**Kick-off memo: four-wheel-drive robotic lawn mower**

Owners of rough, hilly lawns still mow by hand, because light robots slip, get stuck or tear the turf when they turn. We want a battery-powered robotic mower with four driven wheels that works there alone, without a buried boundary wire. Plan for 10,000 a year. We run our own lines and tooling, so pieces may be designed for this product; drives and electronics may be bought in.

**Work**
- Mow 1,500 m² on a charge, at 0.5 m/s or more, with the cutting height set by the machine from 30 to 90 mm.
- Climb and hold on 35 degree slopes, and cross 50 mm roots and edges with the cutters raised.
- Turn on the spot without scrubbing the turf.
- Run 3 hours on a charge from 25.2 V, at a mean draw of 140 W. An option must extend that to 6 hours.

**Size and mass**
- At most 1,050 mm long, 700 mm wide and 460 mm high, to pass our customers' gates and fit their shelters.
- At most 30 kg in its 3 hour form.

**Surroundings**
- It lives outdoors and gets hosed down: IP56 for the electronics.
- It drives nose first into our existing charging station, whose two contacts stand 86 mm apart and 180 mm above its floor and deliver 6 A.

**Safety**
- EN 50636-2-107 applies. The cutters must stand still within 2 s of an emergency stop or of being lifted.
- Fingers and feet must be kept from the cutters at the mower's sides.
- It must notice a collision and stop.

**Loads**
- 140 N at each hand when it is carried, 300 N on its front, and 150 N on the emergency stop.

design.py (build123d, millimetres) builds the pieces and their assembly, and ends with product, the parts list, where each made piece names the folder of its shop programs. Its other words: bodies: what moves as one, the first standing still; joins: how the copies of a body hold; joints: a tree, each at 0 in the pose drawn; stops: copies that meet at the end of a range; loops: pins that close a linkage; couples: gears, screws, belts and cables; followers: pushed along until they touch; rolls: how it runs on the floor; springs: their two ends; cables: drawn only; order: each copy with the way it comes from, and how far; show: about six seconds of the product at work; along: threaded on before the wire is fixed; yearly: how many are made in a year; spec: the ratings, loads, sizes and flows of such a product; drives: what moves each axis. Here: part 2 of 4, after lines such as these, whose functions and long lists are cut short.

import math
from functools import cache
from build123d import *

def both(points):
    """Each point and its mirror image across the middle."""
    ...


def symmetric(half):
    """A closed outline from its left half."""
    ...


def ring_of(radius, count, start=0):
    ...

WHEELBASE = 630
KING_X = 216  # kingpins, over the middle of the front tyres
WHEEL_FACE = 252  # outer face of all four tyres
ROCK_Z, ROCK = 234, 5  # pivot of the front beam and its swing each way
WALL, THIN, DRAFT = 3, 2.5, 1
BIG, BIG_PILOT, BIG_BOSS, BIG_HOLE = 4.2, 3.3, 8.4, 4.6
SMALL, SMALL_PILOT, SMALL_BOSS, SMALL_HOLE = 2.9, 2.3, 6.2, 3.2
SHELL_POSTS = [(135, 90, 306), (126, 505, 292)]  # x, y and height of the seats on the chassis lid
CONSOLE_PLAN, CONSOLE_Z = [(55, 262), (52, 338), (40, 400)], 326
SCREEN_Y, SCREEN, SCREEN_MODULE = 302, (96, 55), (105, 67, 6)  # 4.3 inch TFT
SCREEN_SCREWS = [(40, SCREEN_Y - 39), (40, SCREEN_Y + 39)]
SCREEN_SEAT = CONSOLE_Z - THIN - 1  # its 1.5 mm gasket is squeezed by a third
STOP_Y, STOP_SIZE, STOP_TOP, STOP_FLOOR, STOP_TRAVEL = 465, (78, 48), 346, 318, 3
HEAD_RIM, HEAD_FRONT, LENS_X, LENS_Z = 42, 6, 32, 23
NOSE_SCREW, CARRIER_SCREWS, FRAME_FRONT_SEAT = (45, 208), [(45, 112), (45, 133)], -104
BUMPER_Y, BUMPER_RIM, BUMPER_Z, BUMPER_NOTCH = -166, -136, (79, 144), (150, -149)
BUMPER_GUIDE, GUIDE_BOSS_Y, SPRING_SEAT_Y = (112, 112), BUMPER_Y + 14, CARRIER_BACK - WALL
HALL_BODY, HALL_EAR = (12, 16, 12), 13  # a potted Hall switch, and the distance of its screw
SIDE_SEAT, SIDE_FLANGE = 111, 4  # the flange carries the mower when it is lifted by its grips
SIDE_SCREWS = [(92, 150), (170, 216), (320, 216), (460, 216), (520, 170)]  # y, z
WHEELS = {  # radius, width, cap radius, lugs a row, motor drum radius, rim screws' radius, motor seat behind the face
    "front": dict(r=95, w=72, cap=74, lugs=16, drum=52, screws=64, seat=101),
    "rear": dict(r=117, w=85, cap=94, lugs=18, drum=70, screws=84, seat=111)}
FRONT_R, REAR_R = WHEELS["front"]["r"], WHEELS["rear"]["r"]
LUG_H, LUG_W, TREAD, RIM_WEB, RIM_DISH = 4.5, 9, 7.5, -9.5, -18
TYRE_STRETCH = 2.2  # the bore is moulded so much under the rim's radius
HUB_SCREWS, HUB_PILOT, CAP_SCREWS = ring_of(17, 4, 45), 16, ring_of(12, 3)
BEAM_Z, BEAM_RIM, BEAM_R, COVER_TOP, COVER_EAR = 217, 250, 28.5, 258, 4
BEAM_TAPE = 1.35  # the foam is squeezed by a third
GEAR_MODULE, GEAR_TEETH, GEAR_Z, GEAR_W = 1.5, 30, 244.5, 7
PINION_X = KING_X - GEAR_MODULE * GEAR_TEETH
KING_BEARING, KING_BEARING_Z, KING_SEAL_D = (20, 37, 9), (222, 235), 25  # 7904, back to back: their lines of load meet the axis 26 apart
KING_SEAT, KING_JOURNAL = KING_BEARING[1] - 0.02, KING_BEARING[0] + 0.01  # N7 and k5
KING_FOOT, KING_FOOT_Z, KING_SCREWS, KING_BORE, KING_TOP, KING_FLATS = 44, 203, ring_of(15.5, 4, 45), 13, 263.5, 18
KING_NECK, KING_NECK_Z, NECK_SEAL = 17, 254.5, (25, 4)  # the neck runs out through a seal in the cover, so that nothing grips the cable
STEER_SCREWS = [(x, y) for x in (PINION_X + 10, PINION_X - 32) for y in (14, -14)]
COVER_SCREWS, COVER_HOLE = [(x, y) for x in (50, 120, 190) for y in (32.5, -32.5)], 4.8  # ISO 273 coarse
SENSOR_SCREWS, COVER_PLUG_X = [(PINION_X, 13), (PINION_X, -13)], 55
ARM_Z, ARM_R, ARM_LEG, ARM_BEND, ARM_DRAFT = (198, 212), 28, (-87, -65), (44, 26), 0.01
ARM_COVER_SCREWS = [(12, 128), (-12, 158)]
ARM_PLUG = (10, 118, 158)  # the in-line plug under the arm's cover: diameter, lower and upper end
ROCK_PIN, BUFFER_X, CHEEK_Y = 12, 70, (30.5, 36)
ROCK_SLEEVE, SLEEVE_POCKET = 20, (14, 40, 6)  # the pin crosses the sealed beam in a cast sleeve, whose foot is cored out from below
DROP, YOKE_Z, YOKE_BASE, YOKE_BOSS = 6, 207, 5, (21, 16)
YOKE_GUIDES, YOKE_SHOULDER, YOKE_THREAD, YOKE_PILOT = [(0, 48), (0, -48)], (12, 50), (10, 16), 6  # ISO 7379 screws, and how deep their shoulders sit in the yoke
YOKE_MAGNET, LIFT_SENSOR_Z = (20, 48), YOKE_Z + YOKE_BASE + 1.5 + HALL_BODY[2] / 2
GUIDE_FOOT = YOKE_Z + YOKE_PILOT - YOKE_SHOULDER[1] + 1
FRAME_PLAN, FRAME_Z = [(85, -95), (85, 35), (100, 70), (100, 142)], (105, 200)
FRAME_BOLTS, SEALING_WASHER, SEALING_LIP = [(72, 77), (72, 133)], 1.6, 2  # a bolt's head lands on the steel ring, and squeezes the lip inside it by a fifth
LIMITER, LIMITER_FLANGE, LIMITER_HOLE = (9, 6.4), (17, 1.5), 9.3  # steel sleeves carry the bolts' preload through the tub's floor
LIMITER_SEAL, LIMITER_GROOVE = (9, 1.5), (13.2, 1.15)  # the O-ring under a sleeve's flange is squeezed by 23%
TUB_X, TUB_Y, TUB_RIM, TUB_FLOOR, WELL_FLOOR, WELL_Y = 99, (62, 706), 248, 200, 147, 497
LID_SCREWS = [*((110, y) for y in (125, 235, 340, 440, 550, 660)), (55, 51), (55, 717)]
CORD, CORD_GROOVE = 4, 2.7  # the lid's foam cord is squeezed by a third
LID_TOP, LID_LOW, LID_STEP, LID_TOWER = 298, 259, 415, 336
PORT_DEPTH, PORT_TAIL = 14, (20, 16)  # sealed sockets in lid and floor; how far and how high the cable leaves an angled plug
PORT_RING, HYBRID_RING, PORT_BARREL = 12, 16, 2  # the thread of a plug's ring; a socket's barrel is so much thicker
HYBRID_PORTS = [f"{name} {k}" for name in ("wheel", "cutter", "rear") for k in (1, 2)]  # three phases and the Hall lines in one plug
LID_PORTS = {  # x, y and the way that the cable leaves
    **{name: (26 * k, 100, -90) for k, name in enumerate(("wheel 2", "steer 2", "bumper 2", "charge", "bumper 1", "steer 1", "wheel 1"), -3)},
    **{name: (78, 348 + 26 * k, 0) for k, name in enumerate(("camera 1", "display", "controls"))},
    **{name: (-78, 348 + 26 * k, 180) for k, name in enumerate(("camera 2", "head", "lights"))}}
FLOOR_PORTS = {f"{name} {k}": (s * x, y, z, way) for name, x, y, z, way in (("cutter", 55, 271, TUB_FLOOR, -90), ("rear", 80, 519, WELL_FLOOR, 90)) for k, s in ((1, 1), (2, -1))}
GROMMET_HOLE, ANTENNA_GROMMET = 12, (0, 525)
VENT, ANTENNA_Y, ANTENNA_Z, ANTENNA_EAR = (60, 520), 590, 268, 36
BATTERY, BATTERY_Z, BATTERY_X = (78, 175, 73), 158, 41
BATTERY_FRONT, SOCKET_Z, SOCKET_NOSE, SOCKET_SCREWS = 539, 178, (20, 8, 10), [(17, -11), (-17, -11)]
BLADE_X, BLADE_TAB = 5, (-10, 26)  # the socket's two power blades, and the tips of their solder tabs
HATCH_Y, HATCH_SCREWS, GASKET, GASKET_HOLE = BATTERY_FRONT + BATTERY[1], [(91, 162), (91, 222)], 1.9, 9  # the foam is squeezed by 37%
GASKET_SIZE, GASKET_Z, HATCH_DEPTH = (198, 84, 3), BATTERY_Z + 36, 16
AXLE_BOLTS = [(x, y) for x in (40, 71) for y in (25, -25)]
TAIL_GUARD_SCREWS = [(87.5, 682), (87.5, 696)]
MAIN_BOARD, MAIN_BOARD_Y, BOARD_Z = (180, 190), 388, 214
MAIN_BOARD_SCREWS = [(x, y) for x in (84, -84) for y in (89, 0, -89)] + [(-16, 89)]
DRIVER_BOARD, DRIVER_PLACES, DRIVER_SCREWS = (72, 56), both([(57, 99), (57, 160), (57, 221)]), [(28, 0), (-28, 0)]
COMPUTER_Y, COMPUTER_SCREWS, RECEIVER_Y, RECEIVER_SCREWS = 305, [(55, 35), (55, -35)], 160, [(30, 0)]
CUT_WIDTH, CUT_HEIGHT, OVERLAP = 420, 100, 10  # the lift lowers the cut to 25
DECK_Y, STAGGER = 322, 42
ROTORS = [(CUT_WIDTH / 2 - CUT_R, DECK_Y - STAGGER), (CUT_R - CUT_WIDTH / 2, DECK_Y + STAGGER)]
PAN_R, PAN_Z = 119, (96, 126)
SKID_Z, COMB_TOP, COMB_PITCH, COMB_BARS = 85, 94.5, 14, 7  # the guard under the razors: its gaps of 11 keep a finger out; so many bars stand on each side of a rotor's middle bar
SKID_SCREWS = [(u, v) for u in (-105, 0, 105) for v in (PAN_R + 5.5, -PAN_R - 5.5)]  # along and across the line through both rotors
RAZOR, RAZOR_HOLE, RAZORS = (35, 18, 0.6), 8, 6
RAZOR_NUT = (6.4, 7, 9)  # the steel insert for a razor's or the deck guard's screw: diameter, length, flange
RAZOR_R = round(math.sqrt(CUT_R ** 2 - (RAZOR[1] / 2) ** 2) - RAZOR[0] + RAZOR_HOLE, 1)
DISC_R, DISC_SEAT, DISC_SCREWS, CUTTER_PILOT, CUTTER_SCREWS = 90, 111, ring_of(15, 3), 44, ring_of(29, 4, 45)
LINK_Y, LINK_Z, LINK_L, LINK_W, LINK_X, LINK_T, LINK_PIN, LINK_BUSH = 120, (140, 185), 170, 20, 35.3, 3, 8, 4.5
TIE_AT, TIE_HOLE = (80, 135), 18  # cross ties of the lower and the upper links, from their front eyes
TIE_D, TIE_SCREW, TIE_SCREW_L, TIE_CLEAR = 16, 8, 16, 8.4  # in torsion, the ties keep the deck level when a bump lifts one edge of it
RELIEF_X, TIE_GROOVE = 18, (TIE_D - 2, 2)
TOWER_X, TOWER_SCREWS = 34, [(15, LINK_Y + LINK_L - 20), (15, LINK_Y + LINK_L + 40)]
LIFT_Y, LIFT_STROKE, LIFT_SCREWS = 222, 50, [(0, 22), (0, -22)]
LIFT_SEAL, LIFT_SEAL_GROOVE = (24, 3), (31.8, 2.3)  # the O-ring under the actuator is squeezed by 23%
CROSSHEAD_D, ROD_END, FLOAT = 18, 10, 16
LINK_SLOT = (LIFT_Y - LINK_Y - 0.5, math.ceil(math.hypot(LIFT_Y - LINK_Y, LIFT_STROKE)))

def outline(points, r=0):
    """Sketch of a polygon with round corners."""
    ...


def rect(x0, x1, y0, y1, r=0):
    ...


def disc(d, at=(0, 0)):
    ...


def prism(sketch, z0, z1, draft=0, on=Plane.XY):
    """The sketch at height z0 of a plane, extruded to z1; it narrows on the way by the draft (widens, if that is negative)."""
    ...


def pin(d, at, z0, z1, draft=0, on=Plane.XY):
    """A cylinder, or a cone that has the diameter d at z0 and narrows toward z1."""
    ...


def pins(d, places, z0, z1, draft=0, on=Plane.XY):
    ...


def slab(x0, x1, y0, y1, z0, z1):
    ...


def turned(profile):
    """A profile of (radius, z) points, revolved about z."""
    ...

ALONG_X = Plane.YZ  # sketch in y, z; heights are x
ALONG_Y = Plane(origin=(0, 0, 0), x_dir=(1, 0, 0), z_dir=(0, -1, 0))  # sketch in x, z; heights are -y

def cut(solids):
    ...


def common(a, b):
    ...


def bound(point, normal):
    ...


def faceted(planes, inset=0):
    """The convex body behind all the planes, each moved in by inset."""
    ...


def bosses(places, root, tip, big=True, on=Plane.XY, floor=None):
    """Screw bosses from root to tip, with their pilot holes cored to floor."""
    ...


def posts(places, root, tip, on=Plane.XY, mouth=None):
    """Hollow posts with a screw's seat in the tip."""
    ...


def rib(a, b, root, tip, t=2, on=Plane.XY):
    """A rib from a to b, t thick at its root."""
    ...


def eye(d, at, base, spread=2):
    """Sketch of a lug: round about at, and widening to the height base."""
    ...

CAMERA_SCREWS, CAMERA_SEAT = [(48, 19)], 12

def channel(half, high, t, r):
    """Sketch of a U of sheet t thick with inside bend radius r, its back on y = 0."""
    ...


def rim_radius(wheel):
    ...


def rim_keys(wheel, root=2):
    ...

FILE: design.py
@cache
def make_tyre(size):
    wheel = WHEELS[size]
    r, w, bore, cap = wheel["r"], wheel["w"], rim_radius(wheel) - TYRE_STRETCH, wheel["cap"]
    base, narrow = r - LUG_H, bore - (w + RIM_WEB) * math.tan(math.radians(0.6))
    with BuildPart() as tyre:
        with BuildSketch(Plane.XZ) as section:
            Polygon((bore, -w), (base, -w), (base, 0), (cap + 0.5, 0), (cap + 0.5, -3.5), (cap - 3, -3.5), (cap - 3, RIM_WEB), (narrow, RIM_WEB), align=None)
            fillet(section.vertices().group_by(Axis.X)[-1].sort_by(Axis.Y)[1], 8)
            fillet(section.vertices().group_by(Axis.Y)[0].sort_by(Axis.X)[-1], 6)
        revolve(axis=Axis.Z)
        on = Plane.YZ.offset(base - 3)
        for row, (z0, z1) in enumerate(((-w / 2 - 0.8, -3.5), (-w + 2.5, -w / 2 + 0.8))):
            lug = prism(rect(-LUG_W / 2 - 0.7, LUG_W / 2 + 0.7, z0, z1, 3), 0, LUG_H + 2.9, 14, on)
            add([Rot(0, 0, 360 / wheel["lugs"] * (k + row / 2 + 0.25)) * lug for k in range(wheel["lugs"])])
        cut(rim_keys(wheel, 6))
    return tyre.part


@cache
def make_rim(size):
    wheel = WHEELS[size]
    w, r, at = wheel["w"], rim_radius(wheel), wheel["screws"]
    with BuildPart() as rim:
        add(pin(2 * r, (0, 0), -w, RIM_WEB, 0.6))
        add(rim_keys(wheel))
        cut(pin(2 * (r - THIN), (0, 0), -w, RIM_WEB - WALL, 0.6))
        add(pin(56, (0, 0), RIM_WEB - WALL, RIM_DISH - WALL, 30))
        cut(pin(52, (0, 0), RIM_WEB, RIM_DISH, 30))
        add(pins(BIG_BOSS + 1.4, ring_of(at, 6), RIM_WEB - WALL, -w + WALL, 0.6))
        add([Rot(0, 0, 60 * k) * rib((at + 3, 0), (r - 2, 0), RIM_WEB - WALL, -w + WALL + 2, 3) for k in range(6)])
        cut(pins(5.6, ring_of(at, 6), RIM_WEB, -w + WALL + 17, 0.6) + pins(BIG_PILOT, ring_of(at, 6), -w + WALL, -w + WALL + 15))
        cut(pins(SMALL_HOLE, CAP_SCREWS, RIM_DISH, RIM_DISH - WALL))
    return rim.part


@cache
def make_cap(size):
    r = WHEELS[size]["cap"]
    face = [(r - 0.05, -1), (r - 3, -1), (0.8 * r, -7), (0.36 * r, -4.5), (0, -4.5)]
    dish = lambda up: turned([(r, -3.5), *((x, z + up * (x < r - 4)) for x, z in face), (0, -6.7), (0.36 * r, -6.7), (0.8 * r + 0.4, -9.2), (r - 3.6, -3.5)])
    hexagon = lambda g: outline(ring_of(0.38 * r - g, 6))
    with BuildPart() as cap:
        add(dish(0))
        wedges = [outline([(0, 0), *ring_of(2 * r, 360)[a:b + 1:b - a]]) for a, b in ((3, 42), (138, 177), (183, 222), (318, 357))]
        fields = [*(Compound([prism(w, -9, 0, 8)]) for w in wedges), prism(rect(-0.14 * r, 0.14 * r, -2 * r, 2 * r), -9, 0, 8)]
        for field in fields:
            add(common(dish(1.2), field))
        add([prism(rect(*sorted((s * (r - 2.5), s * 0.83 * r)), -0.09 * r, 0.09 * r), -6.5, -0.6, 6) - turned([(r, -3.5), (r - 3.6, -3.5), (0.8 * r + 0.4, -9.2), (r, -9.2)]) for s in (1, -1)])
        add(prism(hexagon(0), -5, 1, 52))
        cut(prism(hexagon(1.5), -6.7, -1.4, 52))
        cut(pin(0.36 * r, (0, 0), 1, 0.4, 60))
        bosses(CAP_SCREWS, -1.2, RIM_DISH, False, floor=-3)
    return cap.part


def make_front_tyre():
    return make_tyre("front")


def make_rear_tyre():
    return make_tyre("rear")


def make_front_rim():
    return make_rim("front")


def make_rear_rim():
    return make_rim("rear")


def make_front_cap():
    return make_cap("front")


def make_rear_cap():
    return make_cap("rear")


# ======== Front beam and steering ========
def stadium(half, r, angle=0, at=(0, 0)):
    with BuildSketch() as sketch:
        with Locations(at):
            SlotCenterToCenter(2 * half, 2 * r, rotation=angle)
    return sketch.sketch.face()


def beam_ears(z0, z1):
    return [prism(eye(10, (x, y), math.copysign(BEAM_R - 1.5, y), 20), z0, z1, 2) for x, y in both(COVER_SCREWS)]


@cache
def make_beam(machined=True, sides=True):
    floor, outer, wide, stock = BEAM_Z + 3.5, KING_SEAT, KING_BEARING[2], 0 if machined else 0.8
    low, high = KING_BEARING_Z
    across, along, deep = SLEEVE_POCKET
    ends = both([(KING_X, 0)])
    with BuildPart() as beam:
        add(prism(stadium(KING_X, BEAM_R), BEAM_RIM, BEAM_Z, DRAFT))
        add(beam_ears(BEAM_RIM, BEAM_RIM - 6))
        cut(prism(stadium(KING_X, BEAM_R - THIN), BEAM_RIM, floor, DRAFT))
        add(pins(outer + 6, ends, floor, high + wide - 0.7, 1))
        add([prism(rect(-14, 14, *sorted((s * 22, s * (BEAM_R - 1.2)))), floor, BEAM_RIM - 2, 1.5) for s in (1, -1)])
        add([rib((x, -26.5), (x, 26.5), floor, floor + 10, THIN) for x in (-40, 40)])
        add(prism(eye(ROCK_SLEEVE, (0, ROCK_Z), floor), -24, 24, 0, ALONG_Y))
        cut(prism(rect(-across / 2, across / 2, -along / 2, along / 2, 3), BEAM_Z, BEAM_Z + deep, 5))
        cut(pins(outer - 4, ends, low + wide, high))
        cut(pins(outer - stock, ends, BEAM_Z, low + wide - stock / 2, stock * 1.5) + pins(outer - stock, ends, high + wide, high + stock / 2, stock * 1.5))
        if not machined:
            cut(pins(outer - 4, ends, low, high + 1))
        cut(pins(4.5, both(STEER_SCREWS), BEAM_Z, floor))
        if sides:
            add([pin(26, (0, ROCK_Z), s * (BEAM_R - 1.5), s * (BEAM_R + 0.5), 5, ALONG_Y) for s in (1, -1)])
            cut([pin(ROCK_PIN + 2 - stock / 2, (0, ROCK_Z), s * (BEAM_R + 1), 0, stock * 1.5, ALONG_Y) for s in (1, -1)])
        if machined:
            cut(pins(4, both(COVER_SCREWS), BEAM_RIM - 7, BEAM_RIM))
    return beam.part


@cache
def make_beam_cover():
    with BuildPart() as cover:
        add(prism(stadium(KING_X, BEAM_R), BEAM_RIM + BEAM_TAPE, COVER_TOP, 16))
        add(beam_ears(BEAM_RIM, BEAM_RIM + COVER_EAR))  # they stop the cover on the beam
        cut(prism(stadium(KING_X, BEAM_R + 0.3), BEAM_RIM, BEAM_RIM + BEAM_TAPE))
        cut(prism(stadium(KING_X, BEAM_R - THIN), BEAM_RIM + BEAM_TAPE, COVER_TOP - THIN, 16))
        add(pins(5, both(SENSOR_SCREWS), COVER_TOP - THIN, COVER_TOP - 5.5, DRAFT))
        cut(pins(1.7, both(SENSOR_SCREWS), COVER_TOP - 5.5, COVER_TOP))
        cut(pins(COVER_HOLE, both(COVER_SCREWS), BEAM_RIM, COVER_TOP) + pins(GROMMET_HOLE, both([(COVER_PLUG_X, 0)]), BEAM_RIM, COVER_TOP))
        add(pins(NECK_SEAL[0] + 5, both([(KING_X, 0)]), COVER_TOP, COVER_TOP + NECK_SEAL[1], 2))
        cut(pins(NECK_SEAL[0], both([(KING_X, 0)]), COVER_TOP, COVER_TOP + NECK_SEAL[1]) + pins(KING_NECK + 2, both([(KING_X, 0)]), BEAM_RIM, COVER_TOP))
    return cover.part


def arm_profile(x, z, r):
    """All that lies inside a line up the leg at x, round the bend and along the top at z."""
    with BuildSketch() as sketch:
        Polygon((x, 40), (60, 40), (60, z + (60 - x) * ARM_DRAFT), (x, z), align=None)
        fillet(sketch.vertices().filter_by(lambda v: abs(v.X - x) < 0.01 and v.Y > 100), r)
    return prism(sketch.sketch.face(), -40, 40, 0, ALONG_Y)


def arm_outline(inset):
    return eye(2 * (ARM_R - inset), (0, FRONT_R), 230, 0)


ARM_TOP = (ARM_LEG[0], ARM_Z[1] - 1.2, ARM_BEND[0])
ARM_FLOOR = (ARM_LEG[1] - 5, KING_FOOT_Z - 0.2, ARM_BEND[1] + 5)
ARM_UNDER = (ARM_LEG[1], ARM_Z[0] - 0.65, ARM_BEND[1])


@cache
def make_steering_arm(machined=True):
    nose = lambda r: prism(eye(2 * r, (0, 0), -120, 6).rotate(Axis.Z, -90), 40, 230)
    with BuildPart() as arm:
        add(common(common(prism(arm_outline(0), ARM_LEG[0], 40, 0.6, ALONG_X), arm_profile(*ARM_TOP)), nose(ARM_R)))
        cut(arm_profile(*ARM_UNDER))
        cut(common(prism(arm_outline(3.5), ARM_LEG[0], 40, 0.6, ALONG_X), nose(ARM_R - 3.5)) - arm_profile(*ARM_FLOOR))
        add(pins(8, ARM_COVER_SCREWS, ARM_FLOOR[0], ARM_LEG[0] + 2, 2, ALONG_X))
        cut(pins(2.6, ARM_COVER_SCREWS, ARM_LEG[0], ARM_LEG[0] + 12, 1.2, ALONG_X))
        cut(pins(5.7, [(y, FRONT_R + z) for y, z in HUB_SCREWS], ARM_LEG[1], ARM_FLOOR[0], 1.5, ALONG_X))
        cut(pin(HUB_PILOT + 0.35, (0, FRONT_R), ARM_LEG[1], ARM_FLOOR[0], 1.5, ALONG_X))
        if machined:
            cut(pin(KING_FOOT + 0.1, (0, 0), KING_FOOT_Z, 220))
            cut(pins(5.5, KING_SCREWS, 190, 210))
    return arm.part


@cache
def make_arm_cover():
    x, z, r = ARM_TOP
    with BuildPart() as cover:
        add(common(prism(arm_outline(3.8), x, -KING_FOOT / 2 - 1, 0.6, ALONG_X), arm_profile(x, z, r)))
        cut(arm_profile(x + 2, z - 2, r - 2))
        cut(pins(SMALL_HOLE, ARM_COVER_SCREWS, x, x + 2, 0, ALONG_X))
    return cover.part


CLIP_Z, KING_GROOVE, KING_SLOT = GEAR_Z + GEAR_W, (19, 1.3), 8
KING_PROFILE = [(KING_FOOT / 2 - 0.5, KING_FOOT_Z), (KING_FOOT / 2, KING_FOOT_Z + 0.5), (KING_FOOT / 2, BEAM_Z - 2.5), (KING_FOOT / 2 - 1.5, BEAM_Z - 1), (KING_SEAL_D / 2, BEAM_Z - 1),
                (KING_SEAL_D / 2, KING_BEARING_Z[0] - 0.5), (KING_SEAL_D / 2 - 0.5, KING_BEARING_Z[0]), (KING_JOURNAL / 2, KING_BEARING_Z[0]), (KING_JOURNAL / 2, KING_NECK_Z - 0.5), (9.5, KING_NECK_Z),
                (KING_NECK / 2, KING_NECK_Z), (KING_NECK / 2, KING_TOP - 1), (KING_NECK / 2 - 0.6, KING_TOP)]


@cache
def make_kingpin():
    with BuildPart() as kingpin:
        add(turned([(KING_BORE / 2, KING_FOOT_Z), *KING_PROFILE, (KING_BORE / 2, KING_TOP)]))
        cut(pin(22, (0, 0), CLIP_Z, CLIP_Z + KING_GROOVE[1]) - pin(KING_GROOVE[0], (0, 0), CLIP_Z, KING_TOP))  # for a circlip DIN 471
        cut([slab(-12, 12, *sorted((s * KING_FLATS / 2, s * 12)), GEAR_Z - 0.2, KING_TOP) for s in (1, -1)])
        cut(slab(-30, 0, -KING_SLOT / 2, KING_SLOT / 2, KING_FOOT_Z, KING_FOOT_Z + KING_SLOT))  # the cable's way into the arm
        cut(pins(5, KING_SCREWS, KING_FOOT_Z, BEAM_Z - 1))
    return kingpin.part


def gear_outline():
    """Sketch of the involute teeth, with a tooth on +x."""
    pitch = GEAR_MODULE * GEAR_TEETH / 2
    base, tip, root = pitch * math.cos(math.radians(20)), pitch + GEAR_MODULE, pitch - 1.25 * GEAR_MODULE
    involute = lambda r: math.tan(a := math.acos(min(base / r, 1))) - a
    half = lambda r: math.pi / 2 / GEAR_TEETH - 0.075 / pitch + involute(pitch) - involute(r)
    at = lambda r, a: (r * math.cos(a), r * math.sin(a))
    step, edges = 2 * math.pi / GEAR_TEETH, []
    for k in range(GEAR_TEETH):
        rise, fall = ([at(r, k * step + s * half(r)) for r in (root, pitch, tip)] for s in (-1, 1))
        edges += [Edge.make_three_point_arc(*rise), Edge.make_line(rise[2], fall[2]), Edge.make_three_point_arc(*fall[::-1]), Edge.make_line(fall[0], at(root, (k + 1) * step - half(root)))]
    return Face(Wire(edges))


def gear_bore():
    return (disc(KING_JOURNAL + 0.05) & rect(-12, 12, -KING_FLATS / 2 - 0.04, KING_FLATS / 2 + 0.04)).face()


def pinion_bore(play=0.1):
    return (disc(8 + play) & rect(-5, 5, -5, 3 + play / 2)).face()


@cache
def make_steering_gear():
    with BuildPart() as gear:
        add(prism(gear_outline(), 0, GEAR_W))
        cut(prism(gear_bore(), 0, GEAR_W))
    return gear.part


@cache
def make_steering_pinion():
    with BuildPart() as gear:
        add(prism(gear_outline(), 0, GEAR_W))
        cut(prism(pinion_bore(), 0, GEAR_W))
    return gear.part


def clevis_sizes(d):
    """Grip, head diameter, groove diameter and groove width (DIN 6799) of a headed pin."""
    return (2 * CHEEK_Y[1] + 0.6, 18, 10, 1.25) if d == ROCK_PIN else (2 * (LINK_X + LINK_BUSH) + 0.6, 12, 7, 0.95)


def clevis_profile(d):
    grip, head, groove, wide = clevis_sizes(d)
    r = d / 2 - 0.025
    return [(0, -3), (head / 2 - 0.5, -3), (head / 2, -2.5), (head / 2, 0), (r, 0), (r, grip), (groove / 2, grip), (groove / 2, grip + wide), (r, grip + wide), (r, grip + 3), (r - 0.6, grip + 3.6), (0, grip + 3.6)]


@cache
def clevis(d):
    with BuildPart() as headed:
        add(turned(clevis_profile(d)))
    return headed.part


def make_rock_pin():
    return clevis(ROCK_PIN)


def make_link_pin():
    return clevis(LINK_PIN)


@cache
def make_pivot_yoke(machined=True):
    top, (d, high) = YOKE_Z + YOKE_BASE, YOKE_BOSS
    x, y = YOKE_MAGNET
    with BuildPart() as yoke:
        add(prism(outline(symmetric([(9, -y - 11.5), (28, -CHEEK_Y[1] - 2), (28, y + 7), (9, y + 11.5)]), 3), YOKE_Z, top, 2))
        for s in (1, -1):
            add(common(prism(eye(26, (0, ROCK_Z), top - 1, 25), -50, 50, 0, ALONG_Y), prism(rect(-45, 45, *sorted((s * (CHEEK_Y[0] - 0.4), s * (CHEEK_Y[1] + 0.2)))), top - 1, 260, 0.6)))
            add(rib((0, s * (CHEEK_Y[1] - 1)), (0, s * y), top, YOKE_Z + high - 2, 5))
        add(pins(d, YOKE_GUIDES, top, YOKE_Z + high, 2))
        cut(pins(6.3, both([YOKE_MAGNET]), top, top - 3, 2))
        if machined:
            cut(pins(YOKE_THREAD[0], YOKE_GUIDES, YOKE_Z, YOKE_Z + high) + pins(YOKE_SHOULDER[0], YOKE_GUIDES, YOKE_Z, YOKE_Z + YOKE_PILOT))
            cut(pin(ROCK_PIN, (0, ROCK_Z), -40, 40, 0, ALONG_Y))
        else:
            cut(pins(8, YOKE_GUIDES, YOKE_Z, YOKE_Z + high, 2))
    return yoke.part


# ======== Chassis ========
LIFT_SENSOR_SCREWS = both([(YOKE_MAGNET[0] + HALL_EAR, YOKE_MAGNET[1])])


@cache
def make_front_frame(machined=True, sides=True):
    low, top = FRAME_Z
    plan = lambda g, more: outline(symmetric([(x - g, y + g) for x, y in FRAME_PLAN[:1]] + [(x - g, y + g / 4) for x, y in FRAME_PLAN[1:3]] + [(FRAME_PLAN[3][0] - g, FRAME_PLAN[3][1] + more)]), 9 - g)
    with BuildPart() as frame:
        add(prism(plan(-1.7, 30), low, top, DRAFT))
        cut(prism(plan(1.3, 25), low, top - WALL, DRAFT))
        cut(faceted([bound((0, FRAME_PLAN[3][1], top), (0, -1, -0.02))]))
        for s in (1, -1):
            add(common(prism(eye(22, (LINK_Y, LINK_Z[0]), top - 1, 3), -50, 50, 0, ALONG_X), prism(rect(*sorted((s * 28, s * (LINK_X - 1.1))), 90, 150), top - 1, 120, 0.6)))
            add(rib((s * 31, -93.5), (s * 31, LINK_Y - 10), top - WALL, top - 18, THIN))
            add(prism(eye(14, (s * NOSE_SCREW[0], NOSE_SCREW[1]), top - 1, 20), 91.5, 95, 0, ALONG_Y))
        add([rib((-x, y), (x, y), top - WALL, top - 26, WALL) for x, (_, y) in zip((89.2, 83.6), YOKE_GUIDES)] + [rib(*YOKE_GUIDES, top - WALL, top - 26, WALL)])
        add(pins(22, YOKE_GUIDES, top - WALL, GUIDE_FOOT, 1.5))
        cut(pins(YOKE_SHOULDER[0] + 2, YOKE_GUIDES, GUIDE_FOOT, top) if machined else pins(YOKE_SHOULDER[0] + 1.5, YOKE_GUIDES, GUIDE_FOOT, top, 1))
        add(pins(8, LIFT_SENSOR_SCREWS, top, LIFT_SENSOR_Z, 2))
        cut(pins(2.6, LIFT_SENSOR_SCREWS, LIFT_SENSOR_Z, LIFT_SENSOR_Z - 9, 1.2))
        add(pins(13, both(FRAME_BOLTS), top - WALL, top - 12, 2))
        cut(pins(6, both(FRAME_BOLTS), top - 12, top) if machined else pins(4.7, both(FRAME_BOLTS), top, top - 12, 2))
        cut(pins(6, both([(BUFFER_X, 0)]), top - WALL, top))
        if sides:
            add(pins(10, both(CARRIER_SCREWS), 95, -FRAME_FRONT_SEAT, 2, ALONG_Y))
            cut(pins(3.6, both(CARRIER_SCREWS), 90, -FRAME_FRONT_SEAT, 0, ALONG_Y) + pins(BIG_HOLE, both([NOSE_SCREW]), 90, 96, 0, ALONG_Y))
            add([pin(10, SIDE_SCREWS[0], s * 100, s * SIDE_SEAT, 2, ALONG_X) for s in (1, -1)])
            cut([pin(3.6, SIDE_SCREWS[0], s * 95, s * SIDE_SEAT, 0, ALONG_X) for s in (1, -1)])
            cut([pin(14, (LINK_Y, z), s * 90, s * 105, 0, ALONG_X) for s in (1, -1) for z in LINK_Z])  # the link pins go in here
        if machined:
            cut([pin(LINK_PIN, (LINK_Y, z), -36, 36, 0, ALONG_X) for z in LINK_Z])
    return frame.part


def port_hole(name):
    return (HYBRID_RING if name in HYBRID_PORTS else PORT_RING) + PORT_BARREL + 0.2


def tub_plan(grow):
    return rect(-TUB_X - grow, TUB_X + grow, TUB_Y[0] - grow, TUB_Y[1] + grow, 10 + grow)


def axle_bolts():
    return [(x, WHEELBASE + y) for x, y in both(AXLE_BOLTS)]


def main_board_screws():
    return [(x, MAIN_BOARD_Y + y) for x, y in MAIN_BOARD_SCREWS]


def driver_screws():
    return [(x + a, y + b) for x, y in DRIVER_PLACES for a, b in DRIVER_SCREWS]


def socket_screws():
    return [(s * BATTERY_X + x, BATTERY_FRONT + y) for s in (1, -1) for x, y in SOCKET_SCREWS]


def lift_screws():
    return [(x, LIFT_Y + y) for x, y in LIFT_SCREWS]


def lid_lugs(d, z0, z1):
    """Lugs for the lid's screws, spreading into the rim."""
    lug = lambda out: eye(d, (0, 0), 5.5 - out, 35)
    flanks = [Pos(x, y) * Rot(0, 0, -math.copysign(90, x)) * lug(abs(x) - TUB_X) for x, y in both(LID_SCREWS[:-2])]
    ends = [Pos(x, y) * Rot(0, 0, turn) * lug(abs(y - edge)) for at, edge, turn in zip(LID_SCREWS[-2:], TUB_Y, (180, 0)) for x, y in both([at])]
    return [prism(sketch, z0, z1, DRAFT) for sketch in flanks + ends]

@cache
def make_tub(sides=True):
    step = lambda g: prism(outline([(0, 100), (WELL_Y + g + 2, 100), (WELL_Y + g, TUB_FLOOR + g), (0, TUB_FLOOR + g)]), -150, 150, 0, ALONG_X)
    floor, well, groove = TUB_FLOOR + WALL, WELL_FLOOR + WALL, TUB_RIM - 3
    bay = BATTERY_X + BATTERY[0] / 2
    with BuildPart() as tub:
        add(prism(tub_plan(0), TUB_RIM, WELL_FLOOR, DRAFT) - step(0))
        add(prism(tub_plan(7), TUB_RIM, groove - WALL, DRAFT))
        add(prism(tub_plan(6.8), groove - WALL, groove - WALL - 0.7, 85))
        add(lid_lugs(BIG_BOSS + 1.4, TUB_RIM, groove - WALL + 0.1))
        add(pins(BIG_BOSS + 0.6, both(LID_SCREWS[:-1]), groove - WALL + 0.1, TUB_RIM - 10, DRAFT))
        webs = [((math.copysign(TUB_X - 1.5, x), y), (x, y)) for x, y in both(LID_SCREWS[:-2])] + [((x, TUB_Y[0] + 1.5), (x, y)) for x, y in both(LID_SCREWS[-2:-1])]
        add([rib(a, b, groove - WALL + 0.1, TUB_RIM - 9.5, THIN) for a, b in webs])
        cut(prism(tub_plan(-WALL), TUB_RIM, well, DRAFT) - step(WALL))
        cut(prism(tub_plan(4.7), TUB_RIM, TUB_RIM - CORD_GROOVE, 2) - prism(tub_plan(-0.7), groove, TUB_RIM, 2))
        cut(pins(BIG_PILOT, both(LID_SCREWS), TUB_RIM - 10, TUB_RIM))
        bosses(main_board_screws() + driver_screws(), floor, BOARD_Z, False, floor=floor)
        bosses(lift_screws(), floor, floor + 10, floor=floor - 0.8)
        bosses(both(TAIL_GUARD_SCREWS), well, well + 10, floor=well + 10.01)
        cut(pins(BIG_PILOT, both(TAIL_GUARD_SCREWS), WELL_FLOOR, well + 7.8))
        add(pin(LIFT_SEAL_GROOVE[0] + 4, (0, LIFT_Y), floor, floor + 10, DRAFT))
        cut([pin(24.3, (0, LIFT_Y), floor + 10, TUB_FLOOR, -0.6), pin(30, (0, LIFT_Y), TUB_FLOOR, floor + 5, DRAFT),
             pin(LIFT_SEAL_GROOVE[0], (0, LIFT_Y), floor + 10 - LIFT_SEAL_GROOVE[1], floor + 10)])
        add([rib((-95.8, y), (95.8, y), floor, floor + 7) for y in (146, 190, 255, 340, 430)])
        front = BATTERY_FRONT
        bosses(socket_screws(), well, SOCKET_Z, False, floor=SOCKET_Z - 9)
        add([rib((x, front - 1), (x, TUB_Y[1] - 4), well, BATTERY_Z) for x in (15, -15, 57, -57)])  # the batteries' rails
        add([rib((x, front - 1), (x, TUB_Y[1] - 4 if x == 0 else 672), well, BATTERY_Z + 12, 2.6) for x in (0, bay + 1.6, -bay - 1.6)])
        add(rib((-95.7, front - 1.3), (95.7, front - 1.3), well, SOCKET_Z - 1, 2.6))
        for places, z in ((both(FRAME_BOLTS), floor), (axle_bolts(), well)):
            cut(pins(LIMITER_HOLE, places, z - WALL, z) + pins(LIMITER_GROOVE[0], places, z - LIMITER_GROOVE[1], z))
        cut([pin(port_hole(name), (x, y), z, z + WALL) for name, (x, y, z, _) in FLOOR_PORTS.items()])
        if sides:
            mouth = lambda g: rect(-bay - 0.5 - g, bay + 0.5 + g, BATTERY_Z - 0.5 - g, BATTERY_Z + BATTERY[2] + 0.5 + g, 2 + g)
            add(prism(mouth(3.2), -TUB_Y[1] + 2.5, -HATCH_Y, DRAFT, ALONG_Y))
            add(pins(BIG_BOSS + 0.4, both(HATCH_SCREWS), -TUB_Y[1] + 2.8, -HATCH_Y - GASKET, DRAFT, ALONG_Y))  # they stop the hatch
            cut(prism(mouth(0.2), -HATCH_Y, -TUB_Y[1] + 4.8, DRAFT, ALONG_Y))
            cut(pins(BIG_PILOT, both(HATCH_SCREWS), -TUB_Y[1] + 1.5, -HATCH_Y - GASKET, 0, ALONG_Y))
            for s in (1, -1):
                add(pins(BIG_BOSS + 0.4, SIDE_SCREWS[1:], s * (TUB_X - 2), s * SIDE_SEAT, DRAFT, ALONG_X))
                cut(pins(BIG_PILOT, SIDE_SCREWS[1:], s * (TUB_X - 0.8), s * SIDE_SEAT, 0, ALONG_X))
    return tub.part


def computer_screws():
    return [(x, COMPUTER_Y + y) for x, y in both(COMPUTER_SCREWS)]


def receiver_screws():
    return [(x, RECEIVER_Y + y) for x, y in both(RECEIVER_SCREWS)]


MODULE_Z = LID_TOP - 12


@cache
def make_lid():
    flange = TUB_RIM + WALL
    def dome(g):
        low = prism(outline([(LID_STEP - g, LID_TOP + 1), (LID_STEP + 14 - g, LID_LOW - g), (800, LID_LOW - g), (800, LID_TOP + 1)]), -150, 150, 0, ALONG_X)
        return (prism(tub_plan(-g), TUB_RIM, LID_TOP - g, 2) - low).fuse(pin(52 - 2 * g, (0, LIFT_Y), LID_TOP - 5, LID_TOWER - g, 3))
    with BuildPart() as lid:
        add(dome(0))
        add(prism(tub_plan(7), TUB_RIM, flange, DRAFT))
        add(lid_lugs(BIG_BOSS + 2, TUB_RIM, flange))
        for x, y, z in both(SHELL_POSTS):
            s = math.copysign(1, x)
            add(prism(rect(*sorted((s * 101, x + s * 11)), y - 15, y + 15, 4), TUB_RIM, flange, DRAFT))
            add(rib((s * 97.5, y), (x - s * 6, y), flange, min(z - 15, LID_TOP - 5 if y < LID_STEP else LID_LOW - 1), THIN))
            posts([(x, y)], flange, z)
        cut(dome(WALL))
        bosses(computer_screws() + receiver_screws(), LID_TOP - WALL, MODULE_Z, False, floor=LID_TOP - WALL)
        bosses(both([(ANTENNA_EAR, ANTENNA_Y)]), LID_LOW, ANTENNA_Z, False, floor=LID_LOW)
        add([rib((-88, y), (88, y), LID_LOW - WALL, BATTERY_Z + BATTERY[2] + 0.4, THIN) for y in (565, 670)])  # they keep the batteries down
        cut(pins(BIG_HOLE, both(LID_SCREWS), TUB_RIM, flange) + [pin(port_hole(name), (x, y), LID_TOP - WALL, LID_TOP) for name, (x, y, _) in LID_PORTS.items()])
        cut([pin(12.4, VENT, LID_LOW - WALL, LID_LOW), pin(GROMMET_HOLE, ANTENNA_GROMMET, LID_LOW - WALL, LID_LOW)])
    return lid.part


@cache
def make_hatch_gasket():
    x, y, thick = GASKET_SIZE
    with BuildPart() as gasket:
        add(prism(rect(-x / 2, x / 2, -y / 2, y / 2, 6), 0, thick))
        cut(pins(GASKET_HOLE, [(a, z - GASKET_Z) for a, z in both(HATCH_SCREWS)], 0, thick))
    return gasket.part


AXLE_SEAT = WHEEL_FACE - WHEELS["rear"]["seat"]
AXLE_SINK = AXLE_SEAT - 6


@cache
def make_rear_axle(machined=True, sides=True):
    """One casting from hub to hub, so that the wheels' moments stay out of the tub's floor."""
    top, leg = WELL_FLOOR, AXLE_SEAT - 1.5
    web = prism(outline(symmetric([(leg - 3, top - 2), (leg - 3, 122), (100, top - 20)])), -50, 50, 0, ALONG_Y)
    with BuildPart() as axle:
        add(prism(rect(-leg, leg, -39, 39, 3), top, top - 4, 2))
        for s in (1, -1):
            add(common(prism(eye(58, (0, REAR_R), top - 1, 15), s * 100, s * 150, 0, ALONG_X), prism(rect(*sorted((s * (leg - 5.4), s * (leg - 0.1))), -60, 60), top - 1, 80, 0.6)))
            add(common(web, rib((-150, s * 30.5), (150, s * 30.5), top - 2, 100, 3.6)))
        add(pins(13, both(AXLE_BOLTS), top - 4, top - 12, 2))
        cut(pins(6, both(AXLE_BOLTS), top - 12, top) if machined else pins(4.7, both(AXLE_BOLTS), top, top - 12, 2))
        for s in (1, -1):
            if sides:
                add(pin(50, (0, REAR_R), s * (leg - 1.5), s * AXLE_SEAT, 5, ALONG_X))
                cut(pin(HUB_PILOT + 0.2, (0, REAR_R), s * (leg - 6), s * AXLE_SEAT, 0, ALONG_X))
            if machined:
                cut([Pos(s * AXLE_SINK, y, REAR_R + z) * Rot(0, s * 90, 0) * turned([(0, -1), (6.6, -1), (2.75, 2.85), (2.75, 7), (0, 7)]) for y, z in HUB_SCREWS])
    return axle.part


def board(size, holes):
    with BuildPart() as plate:
        add(prism(rect(-size[0] / 2, size[0] / 2, -size[1] / 2, size[1] / 2, 3), 0, 1.6))
        cut(pins(SMALL_HOLE, holes, 0, 1.6))
    return plate.part


@cache
def make_main_board():
    return board(MAIN_BOARD, MAIN_BOARD_SCREWS)


@cache
def make_driver_board():
    return board(DRIVER_BOARD, DRIVER_SCREWS)


# ======== Cutting deck ========
DECK_TURN = -math.degrees(math.atan2(STAGGER, ROTORS[0][0]))
DECK = Pos(0, DECK_Y) * Rot(0, 0, DECK_TURN)


def deck_plan(r):
    return stadium(math.hypot(ROTORS[0][0], STAGGER), r, DECK_TURN, (0, DECK_Y))


def deck_lugs(d, base, z0, z1):
    return [DECK * prism(eye(d, (u, v), math.copysign(base, v), 12), z0, z1, DRAFT) for u, v in SKID_SCREWS]


def skid_screws():
    return [tuple((DECK * Pos(u, v)).position)[:2] for u, v in SKID_SCREWS]


@cache
def make_deck_pan():
    low, top = PAN_Z
    knee = top - 11
    def dome(g):
        return prism(deck_plan(PAN_R - g), low, knee - g / 2, 3).fuse(prism(deck_plan(PAN_R - g - (knee - g / 2 - low) * math.tan(math.radians(3))), knee - g / 2, top - g, 42))
    with BuildPart() as pan:
        add(dome(0))
        cut(dome(WALL))
        for cx, cy in ROTORS:
            add(pin(80, (cx, cy), top - WALL, top - 9, DRAFT) - pin(75.6, (cx, cy), top - 9, top - WALL, DRAFT))
            add([rib((cx + a, cy + b), (cx + a * 2.6, cy + b * 2.6), top - WALL, top - 9) for a, b in ring_of(39, 8, 0)])
            cut([pin(CUTTER_PILOT + 0.2, (cx, cy), top - WALL, top), *pins(4.5, [(cx + a, cy + b) for a, b in CUTTER_SCREWS], top - WALL, top)])
        add(pins(BIG_BOSS, both(TOWER_SCREWS), top - WALL, top - 12, DRAFT))
        cut(pins(BIG_PILOT, both(TOWER_SCREWS), top - 12, top))
        add(deck_lugs(BIG_BOSS + 3, PAN_R - 1.5, low, low + RAZOR_NUT[1]))
        cut(pins(RAZOR_NUT[0] - 0.08, skid_screws(), low, low + RAZOR_NUT[1]))  # for the guard's inserts
    return pan.part


SKID_SEAT, SKID_BEVEL, SKID_LAND = PAN_Z[0] - WALL, 7.5, 4


@cache
def make_deck_guard():
    """A bevelled ring that the deck rides on, a comb under both rotors, and two ties across it."""
    top = PAN_Z[0]
    def dish(g):
        knee = SKID_Z + SKID_BEVEL + 0.4 * g
        return prism(deck_plan(PAN_R - g), top, knee, 2).fuse(prism(deck_plan(PAN_R - g - (top - knee) * math.tan(math.radians(2))), knee, SKID_Z + g, 45))
    places = [x + COMB_PITCH * k for x, _ in ROTORS for k in range(-COMB_BARS, COMB_BARS + 1)]
    bars = [rib((x, DECK_Y - 200), (x, DECK_Y + 200), SKID_Z, COMB_TOP, WALL) for x in places]
    ties = [rib((-abs(x) - PAN_R, y), (abs(x) + PAN_R, y), SKID_Z, COMB_TOP - 1, WALL) for x, y in ROTORS]
    with BuildPart() as guard:
        add(dish(0))
        add(deck_lugs(BIG_BOSS + 3, PAN_R - 1.5, top, SKID_SEAT))
        cut(dish(WALL).fuse(prism(deck_plan(PAN_R - SKID_BEVEL - SKID_LAND), SKID_Z + WALL, SKID_Z, 2)).cut(*bars, *ties))
        cut(pins(BIG_HOLE, skid_screws(), SKID_SEAT, top))
    return guard.part


TOWER_Y, TOWER_T = LINK_Y + LINK_L, 2.5
TOWER_LEG = [(-28, 0), (50, 0), (50, 14), (12, 70), (-13, 70), (-28, 14)]  # from the pivots and the pan


@cache
def make_deck_tower():
    with BuildPart() as tower:
        add(prism(channel(TOWER_X, 70, TOWER_T, TOWER_T).face(), 28, -50, 0, ALONG_Y))
        add(prism(outline([(-28, -1), (50, -1), *TOWER_LEG[2:]]), -50, 50, 0, ALONG_X), mode=Mode.INTERSECT)
        cut([pin(LINK_PIN + 0.2, (0, z - PAN_Z[1]), -50, 50, 0, ALONG_X) for z in LINK_Z])
        cut(pins(BIG_HOLE, [(x, y - TOWER_Y) for x, y in both(TOWER_SCREWS)], 0, TOWER_T))
    return tower.part


@cache
def make_link():
    with BuildPart() as link:
        add(prism(stadium(LINK_L / 2, LINK_W / 2, 0, (LINK_L / 2, 0)), 0, LINK_T))
        cut(pins(LINK_PIN + 2, [(0, 0), (LINK_L, 0)], 0, LINK_T) + pins(TIE_CLEAR, [(x, 0) for x in TIE_AT], 0, LINK_T))
        cut(prism(stadium((LINK_SLOT[1] - LINK_SLOT[0]) / 2, LINK_PIN / 2 + 0.1, 0, (sum(LINK_SLOT) / 2, 0)), 0, LINK_T))
    return link.part


@cache
def make_link_tie():
    r = TIE_D / 2
    with BuildPart() as tie:
        add(turned([(0, -LINK_X), (r - 0.5, -LINK_X), (r, 0.5 - LINK_X), (r, LINK_X - 0.5), (r - 0.5, LINK_X), (0, LINK_X)]))
        cut([pin(TIE_SCREW, (0, 0), s * LINK_X, s * (LINK_X - TIE_HOLE)) for s in (1, -1)])
        for s in (1, -1):  # grooves for the springs' hooks
            z0, z1 = (s * RELIEF_X + t * TIE_GROOVE[1] / 2 for t in (-1, 1))
            cut(pin(TIE_D + 2, (0, 0), z0, z1) - pin(TIE_GROOVE[0], (0, 0), z0, z1))
    return tie.part


CROSSHEAD_PROFILE = [(CROSSHEAD_D / 2, LINK_X - 0.8), (CROSSHEAD_D / 2 - 0.5, LINK_X - 0.3), (LINK_PIN / 2, LINK_X - 0.3), (LINK_PIN / 2, LINK_X + 4), (LINK_PIN / 2 - 0.5, LINK_X + 4.5)]


@cache
def make_crosshead():
    half = [*CROSSHEAD_PROFILE, (0, CROSSHEAD_PROFILE[-1][1])]
    with BuildPart() as crosshead:
        add(turned([*((r, -z) for r, z in half[::-1]), *half]))
        cut(pin(ROD_END + 0.1, (0, 0), -CROSSHEAD_D, CROSSHEAD_D, 0, ALONG_Y))
    return crosshead.part


HUB_TOP = PAN_Z[1] - 4
HUB_PROFILE = [(7.5, DISC_SEAT - WALL), (8, DISC_SEAT - 2.5), (8, DISC_SEAT), (21, DISC_SEAT), (21, DISC_SEAT + 5), (11, DISC_SEAT + 5), (11, HUB_TOP - 0.5), (10.5, HUB_TOP)]
HUB_SET_Z, HUB_BORE = HUB_TOP - 3, 10


@cache
def make_cutter_hub():
    with BuildPart() as hub:
        add(turned([(HUB_BORE / 2, DISC_SEAT - WALL), *HUB_PROFILE, (HUB_BORE / 2, HUB_TOP)]))
        cut(pins(4, DISC_SCREWS, DISC_SEAT, DISC_SEAT + 5))
        cut(pin(4, (0, HUB_SET_Z), 0, -12, 0, ALONG_X))
    return hub.part


@cache
def make_cutter_disc():
    rim, seat = CUT_HEIGHT + 1, DISC_SEAT - WALL
    with BuildPart() as plate:
        add(turned([(8.1, seat), (25, seat), (62, rim), (DISC_R, rim), (DISC_R - 0.2, rim + 6), (DISC_R - 2.4, rim + 6), (DISC_R - 2.6, rim + WALL), (62.4, rim + WALL), (25.4, DISC_SEAT), (8.1, DISC_SEAT)]))
        add(pins(RAZOR_NUT[0] + 5, ring_of(RAZOR_R, RAZORS), rim + WALL, rim + RAZOR_NUT[1], DRAFT))
        cut(pins(RAZOR_NUT[0] - 0.08, ring_of(RAZOR_R, RAZORS), rim, rim + RAZOR_NUT[1]) + pins(4.5, DISC_SCREWS, seat, DISC_SEAT))
    return plate.part


RAZOR_BEVEL = 15


@cache
def make_razor():
    long, wide, thick = RAZOR
    run = thick / math.tan(math.radians(RAZOR_BEVEL))
    with BuildPart() as razor:
        add(prism(outline(symmetric([(wide / 2, 0), (wide / 2 - run, thick)])), -RAZOR_HOLE, long - RAZOR_HOLE, 0, ALONG_X))
        cut(pin(5.3, (0, 0), 0, thick))
    return razor.part


# ======== Springs: plain tubes of their fitted length ========
def tube(outer, inner, length):
    with BuildPart() as sleeve:
        add(pin(outer, (0, 0), 0, length))
        cut(pin(inner, (0, 0), 0, length))
    return sleeve.part


RELIEF_FROM, RELIEF_TO = Vector(0, LINK_Y, LINK_Z[1]), Vector(0, LINK_Y + TIE_AT[0], LINK_Z[0])
RELIEF_WAY = (RELIEF_TO - RELIEF_FROM).normalized()
SPRINGS = {  # wire, outside, active coils, free and fitted length
    "relief": (1.5, 12, 36, 67, round((RELIEF_TO - RELIEF_FROM).length - (LINK_PIN + TIE_D) / 2, 1)),  # both lengths between pin and tie, which its hooks reach round: 14 to 30 N each
    "bumper": (2.2, 21, 7, 58, SPRING_SEAT_Y - BUMPER_Y - WALL),
    "stop": (0.6, 9.4, 7, 34, STOP_TOP - THIN - STOP_FLOOR)}


def coil(name):
    wire, outer, _, _, fitted = SPRINGS[name]
    return tube(outer, outer - 2 * wire, fitted)


def make_relief_spring():
    return coil("relief")


def make_bumper_spring():
    return coil("bumper")


def make_stop_spring():
    return coil("stop")


# ======== Bought parts, modelled to their outside sizes ========
def lathed(profile):
    with BuildPart() as part:
        add(turned(profile))
    return part.part


def screw(d, length, head, socket=None, tip=None):
    """Origin under the head; head is its (radius, z) profile; a hexagon socket across flats, or else a cross recess."""
    top = head[-1][1]
    with BuildPart() as part:
        add(turned([(0, -length), *(tip or [(d * 0.39, -length), (d / 2, 0.12 * d - length)]), *head, (0, top)]))
        if socket:
            cut(prism(outline(ring_of(socket / math.sqrt(3), 6)), top, top - socket * 0.55))
        else:
            cut([slab(-a, a, -b, b, top - d * 0.4, top) for a, b in ((d * 0.45, d * 0.1), (d * 0.1, d * 0.45))])
    return part.part


def tapping(d, length):
    return screw(d, length, [(d / 2, 0), (0.95 * d, 0), (0.95 * d, 0.48 * d), (0.62 * d, 0.83 * d)], tip=[(0.1 * d, -length), (d / 2, 0.8 * d - length)])


def button(d, length):
    rim = (0.95 if d < 6 else 0.875) * d
    return screw(d, length, [(d / 2, 0), (rim, 0), (rim, 0.08 * d), (0.7 * d, 0.36 * d), (0.39 * d, 0.55 * d)], {4: 2.5, 5: 3, 6: 4, 8: 5}[d])


def countersunk(d, length):
    return screw(d, length, [(d / 2, -0.62 * d), (1.12 * d, 0)], {4: 2.5, 5: 3}[d])


def shouldered(d, length, shoulder, long, head):
    return screw(d, length + long, [(d / 2, -long), (shoulder / 2, -long), (shoulder / 2, 0), (head / 2, 0), (head / 2, 1.6), (head / 2 - 1, 2.5)])


def yoke_guide():
    (d, long), (thread, tail) = YOKE_SHOULDER, YOKE_THREAD
    r = d / 2 - 0.02
    return screw(thread, long + tail, [(thread / 2, -long), (r - 0.3, -long), (r, 0.3 - long), (r, 0), (9, 0), (9, 8.4), (8.4, 9)], 6)


def razor_insert():
    """Its knurl is drawn plain; the flange bears on top of the disc, and the screw's shoulder on its lower end."""
    d, long, flange = RAZOR_NUT
    return lathed([(2, 0), (d / 2 - 0.2, 0), (d / 2, 0.4), (d / 2, long), (flange / 2, long), (flange / 2, long + 1), (2, long + 1)])


def limiter():
    (outer, bore), (flange, thick) = LIMITER, LIMITER_FLANGE
    return lathed([(bore / 2, -WALL), (outer / 2 - 0.3, -WALL), (outer / 2, 0.3 - WALL), (outer / 2, 0), (flange / 2, 0), (flange / 2, thick), (bore / 2, thick)])


def nut(d, flats, high):
    with BuildPart() as part:
        add(prism(outline(ring_of(flats / math.sqrt(3), 6)), 0, high))
        cut(pin(d, (0, 0), 0, high))
    return part.part


def clip(groove, outer, thick):
    with BuildPart() as part:
        add(tube(outer, groove, thick))
        cut(slab(0, outer, -0.4 * groove, 0.4 * groove, 0, thick))
    return part.part


def circlip():
    lugs = common(pin(27, (0, 0), 0, 1.2), slab(-5.8, 5.8, -14, -6, 0, 1.2))
    return block([pin(23.2, (0, 0.5), 0, 1.2), lugs], [pin(19, (0, 0), 0, 1.2), slab(-1.8, 1.8, -14, 0, 0, 1.2), *pins(2, both([(3.8, -10.8)]), 0, 1.2)])


def bush(bore, length, flange, wall=1, lead_in=0.8, play=0):
    upright = (Align.CENTER, Align.CENTER, Align.MIN)
    with BuildPart() as part:
        with Locations((0, 0, wall - length)):
            Cylinder(bore / 2 + wall, length, align=upright)
        chamfer(part.edges().filter_by(GeomType.CIRCLE).sort_by(Axis.Z)[0], lead_in, lead_in * math.tan(math.radians(30)), reference=part.faces().filter_by(GeomType.CYLINDER)[0])
        Cylinder(flange / 2, wall, align=upright)
        Cylinder((bore + play) / 2, 3 * length, mode=Mode.SUBTRACT)
        rims = part.edges().filter_by(GeomType.CIRCLE).group_by(Axis.Z)[-1].sort_by(SortBy.RADIUS)
        chamfer(rims[0], 0.3 * wall)
        fillet(rims[-1], 0.2 * wall)
    return part.part


def hinge_pin():
    """The knurl, drawn plain, bites into the panel's lug; the flap turns on the smooth end."""
    return lathed([(0, -16), (1.2, -16), (1.5, -15.5), (1.5, -6.5), (1.54, -6.3), (1.54, 0), (0, 0)])


def bearing_ring(inner):
    bore, outer, wide = KING_BEARING
    r = (bore + outer) / 4 - 2
    if inner:
        return lathed([(bore / 2, 0), (r, 0), (r, 3), (r + 1.5, wide / 2), (r, wide - 3), (r, wide), (bore / 2, wide)])
    return lathed([(r + 0.05, 0.4), (r + 4, 0.4), (r + 4, 0), (outer / 2, 0), (outer / 2, wide), (r + 4, wide), (r + 4, wide - 0.4), (r + 0.05, wide - 0.4), (r + 0.05, wide - 3), (r + 1.55, wide / 2), (r + 0.05, 3)])


def hub_stator(size):
    wheel = WHEELS[size]
    seat, back = -wheel["seat"], -wheel["w"]
    with BuildPart() as stator:
        add(turned([(3.5, seat - 4), (HUB_PILOT / 2, seat - 4), (HUB_PILOT / 2, seat), (24, seat), (24, back - 9), (28, back - 7), (28, back - 1), (15, back - 1), (15, back + 8),
                    (wheel["drum"] - 8, back + 8), (wheel["drum"] - 8, -40), (7.5, -40), (7.5, -31), (0, -31), (0, seat + 6), (3.5, seat + 6)]))
        cut(pins(5, HUB_SCREWS, seat, seat + 12))
    return stator.part


def hub_drum(size):
    wheel = WHEELS[size]
    back, r = -wheel["w"], wheel["drum"]
    with BuildPart() as drum:
        add(turned([(15.05, back), (rim_radius(wheel) - 3, back), (rim_radius(wheel) - 3, back + WALL), (r, back + WALL), (r, -30), (r - 3, -27), (0, -27), (0, -30.9), (7.55, -30.9), (7.55, -39.9),
                    (r - 7.5, -39.9), (r - 7.5, back + 7.9), (15.05, back + 7.9)]))
        cut(pins(BIG_HOLE, ring_of(wheel["screws"], 6), back, back + WALL))
    return drum.part


def steering_motor():
    floor = BEAM_Z + 3.5
    with BuildPart() as case:
        add(prism(rect(-40, 18, -20, 20, 5), floor, GEAR_Z - 1))
        add(pin(31, (0, floor + 16.5), -40, -100, 0, ALONG_X))
        cut([pin(8.1, (0, 0), floor + 4, GEAR_Z), pin(26, (0, 0), floor + 11.9, floor + 18.1)])
        cut(pins(4, [(x - PINION_X, y) for x, y in STEER_SCREWS], floor, floor + 8))
    return case.part


def steering_shaft():
    floor = BEAM_Z + 3.5
    with BuildPart() as shaft:
        add([pin(8, (0, 0), floor + 5, GEAR_Z), pin(25, (0, 0), floor + 12, floor + 18)])
        add(Rot(0, 0, 180 / GEAR_TEETH) * prism(pinion_bore(0), GEAR_Z, GEAR_Z + GEAR_W))
    return shaft.part


def cutter_stator():
    z = PAN_Z[1]
    with BuildPart() as case:
        add(turned([(6.05, z - WALL), (CUTTER_PILOT / 2, z - WALL), (CUTTER_PILOT / 2, z), (36, z), (36, z + 48), (32, z + 52), (0, z + 52), (0, z + 44.1), (18.5, z + 44.1), (18.5, z + 11.9), (6.05, z + 11.9)]))
        cut(pins(4, CUTTER_SCREWS, z, z + 9))
    return case.part


def cutter_rotor():
    z, end = PAN_Z[1], DISC_SEAT - 2.5
    with BuildPart() as rotor:
        add(turned([(2.5, end), (5, end), (5, HUB_TOP), (6, HUB_TOP), (6, z + 12), (18, z + 12), (18, z + 44), (0, z + 44), (0, end + 12), (2.5, end + 12)]))
        cut(slab(-6, -4.5, -5, 5, end, HUB_TOP))
    return rotor.part


def lift_case():
    seat = TUB_FLOOR + WALL + 10
    with BuildPart() as case:
        add([pin(24, (0, 0), seat - 7, seat), pin(34, (0, 0), seat, 326), prism(rect(-12, 12, -28, 28, 5), seat, seat + 3)])
        cut([pin(14.1, (0, 0), TUB_FLOOR, 230), slab(-9.1, 9.1, -9.1, 9.1, 225, 225 + LIFT_STROKE + 12), *pins(BIG_HOLE, LIFT_SCREWS, seat, seat + 3)])
    return case.part


ROD_TIP = LINK_Z[1] - CROSSHEAD_D / 2


def lift_rod():
    with BuildPart() as rod:
        add([pin(ROD_END, (0, 0), ROD_TIP, 230), pin(14, (0, 0), ROD_TIP + CROSSHEAD_D + FLOAT, 225 + LIFT_STROKE), slab(-9, 9, -9, 9, 225 + LIFT_STROKE, 237 + LIFT_STROKE)])
        cut(pin(5, (0, 0), ROD_TIP, ROD_TIP + 14))
    return rod.part


def block(solids, holes=()):
    with BuildPart() as part:
        add(solids)
        if holes:
            cut(list(holes))
    return part.part


def battery():
    w, l, h = BATTERY
    wide, deep, high = SOCKET_NOSE
    z = SOCKET_Z + 5 - BATTERY_Z
    contacts = [Pos(s * BLADE_X, -l, SOCKET_Z - BATTERY_Z) * socket_blade() for s in (1, -1)]
    return block([prism(rect(-w / 2, w / 2, 0, h, 3), 0, l, 0, ALONG_Y)], [slab(-20, 20, -12, 0, h - 22, h - 8), slab(-wide / 2 - 0.6, wide / 2 + 0.6, -l, deep + 1.5 - l, z - 0.6, z + high + 0.6), *contacts])


def socket_blade():
    y, z = BLADE_TAB
    return block([prism(outline([(y - 3, z), (y - 3, 7), (16, 7), (16, 13), (y + 3, 13), (y + 3, z)]), -0.5, 0.5, 0, ALONG_X)])


def battery_socket():
    """The pack slides onto its tapered nose and its blades; the three signal blades are not drawn"""
    wide, deep, high = SOCKET_NOSE
    return block([slab(-22, 22, -17, -5, 0, 2), slab(-12, 12, -19, -2, 0, 20), prism(rect(-wide / 2, wide / 2, 5, 5 + high), 2, -deep, 6, ALONG_Y)],
                 [*pins(SMALL_HOLE, SOCKET_SCREWS, 0, 2), *(Pos(s * BLADE_X, 0, 0) * socket_blade() for s in (1, -1))])


def stereo_camera():
    return block([slab(-42, 42, 10.5, 24, CAMERA_SEAT, 35), slab(-53, 53, 14, 24, CAMERA_SEAT, CAMERA_SEAT + 2), *pins(14, both([(LENS_X, LENS_Z)]), -5, -10.5, 0, ALONG_Y)],
                 pins(SMALL_HOLE, both(CAMERA_SCREWS), 10, 15) + pins(10, both([(LENS_X, LENS_Z)]), -5, -6.5, 50, ALONG_Y))


def side_camera():
    return block([slab(-15, -2.4, -10, 10, -9, 9), pin(16, (0, 0), -2.4, 0.6, 0, ALONG_X)], [pin(10, (0, 0), 0.6, -0.4, 20, ALONG_X)])


def display():
    w, l, h = SCREEN_MODULE
    places = [(x, y - SCREEN_Y) for x, y in both(SCREEN_SCREWS)]
    glass = prism(screen_window(-0.4), 0, CONSOLE_Z - SCREEN_SEAT)  # flush with the well's floor
    return block([slab(-w / 2, w / 2, -l / 2, l / 2, -h, 0), glass, *(slab(x - 4, x + 4, -43, 43, -h, 1 - h) for x, _ in places[:2])], pins(SMALL_HOLE, places, -h, 0))


def screen_window(grow):
    return rect(-SCREEN[0] / 2 - grow, SCREEN[0] / 2 + grow, -SCREEN[1] / 2 - grow, SCREEN[1] / 2 + grow, 2 + grow)


def display_gasket():
    w, l, _ = SCREEN_MODULE
    return block([slab(-w / 2, w / 2, -l / 2, l / 2, 0, 1.5)], [prism(screen_window(0.5), 0, 1.5)])


def hall_sensor():
    """Its ear points along +y, and sits on z = 0."""
    w, l, h = (v / 2 for v in HALL_BODY)
    return block([slab(-w, w, -l, l, -h, h), slab(-w, w, l, HALL_EAR + 5, 0, 2)], [pin(SMALL_HOLE, (0, HALL_EAR), 0, 2)])


def port_socket(ring):
    r, barrel = ring / 2, (ring + PORT_BARREL) / 2
    body = turned([(0, -PORT_DEPTH), (r, -PORT_DEPTH), (r, -9), (barrel, -9), (barrel, 0), (r + 3.5, 0), (r + 3.5, 2), (r, 2), (r, 10), (0, 10)])
    return block([body], [pin(ring - 3.8, (0, 0), 4, 10) - slab(r - 3, r - 1, -1, 1, 4, 10)])


def port_nut(ring):
    return nut(ring + PORT_BARREL, ring + PORT_BARREL + 3, 3)


def port_plug(ring):
    r, (reach, high) = ring / 2, PORT_TAIL
    body = turned([(r, 3), (r + 1.5, 3), (r + 1.5, 12), (r, 13), (r, high + 5), (0, high + 5), (0, 4.2), (r - 2, 4.2), (r - 2, 10), (r, 10)])
    return block([body, pin(9, (0, high), 0, reach, 0, ALONG_X)], [slab(r - 3.1, r - 1, -1.1, 1.1, 4, 10)])


def arm_plug():
    d, low, high = ARM_PLUG
    return lathed([(0, low), (3, low), (d / 2, low + 6), (d / 2, high - 6), (3, high), (0, high)])


def module(w, l, h, places):
    return block([slab(-w / 2, w / 2, -l / 2, l / 2, -1.6, 0), slab(10 - w / 2, w / 2 - 10, 2 - l / 2, l / 2 - 2, -h, -1.6)], pins(SMALL_HOLE, places, -2, 0))


def antenna():
    return block([turned([(0, 0), (30, 0), (30, 8), (24, 14), (0, 14)]), prism(stadium(ANTENNA_EAR, 5), 0, 2)], pins(SMALL_HOLE, both([(ANTENNA_EAR, 0)]), 0, 2))
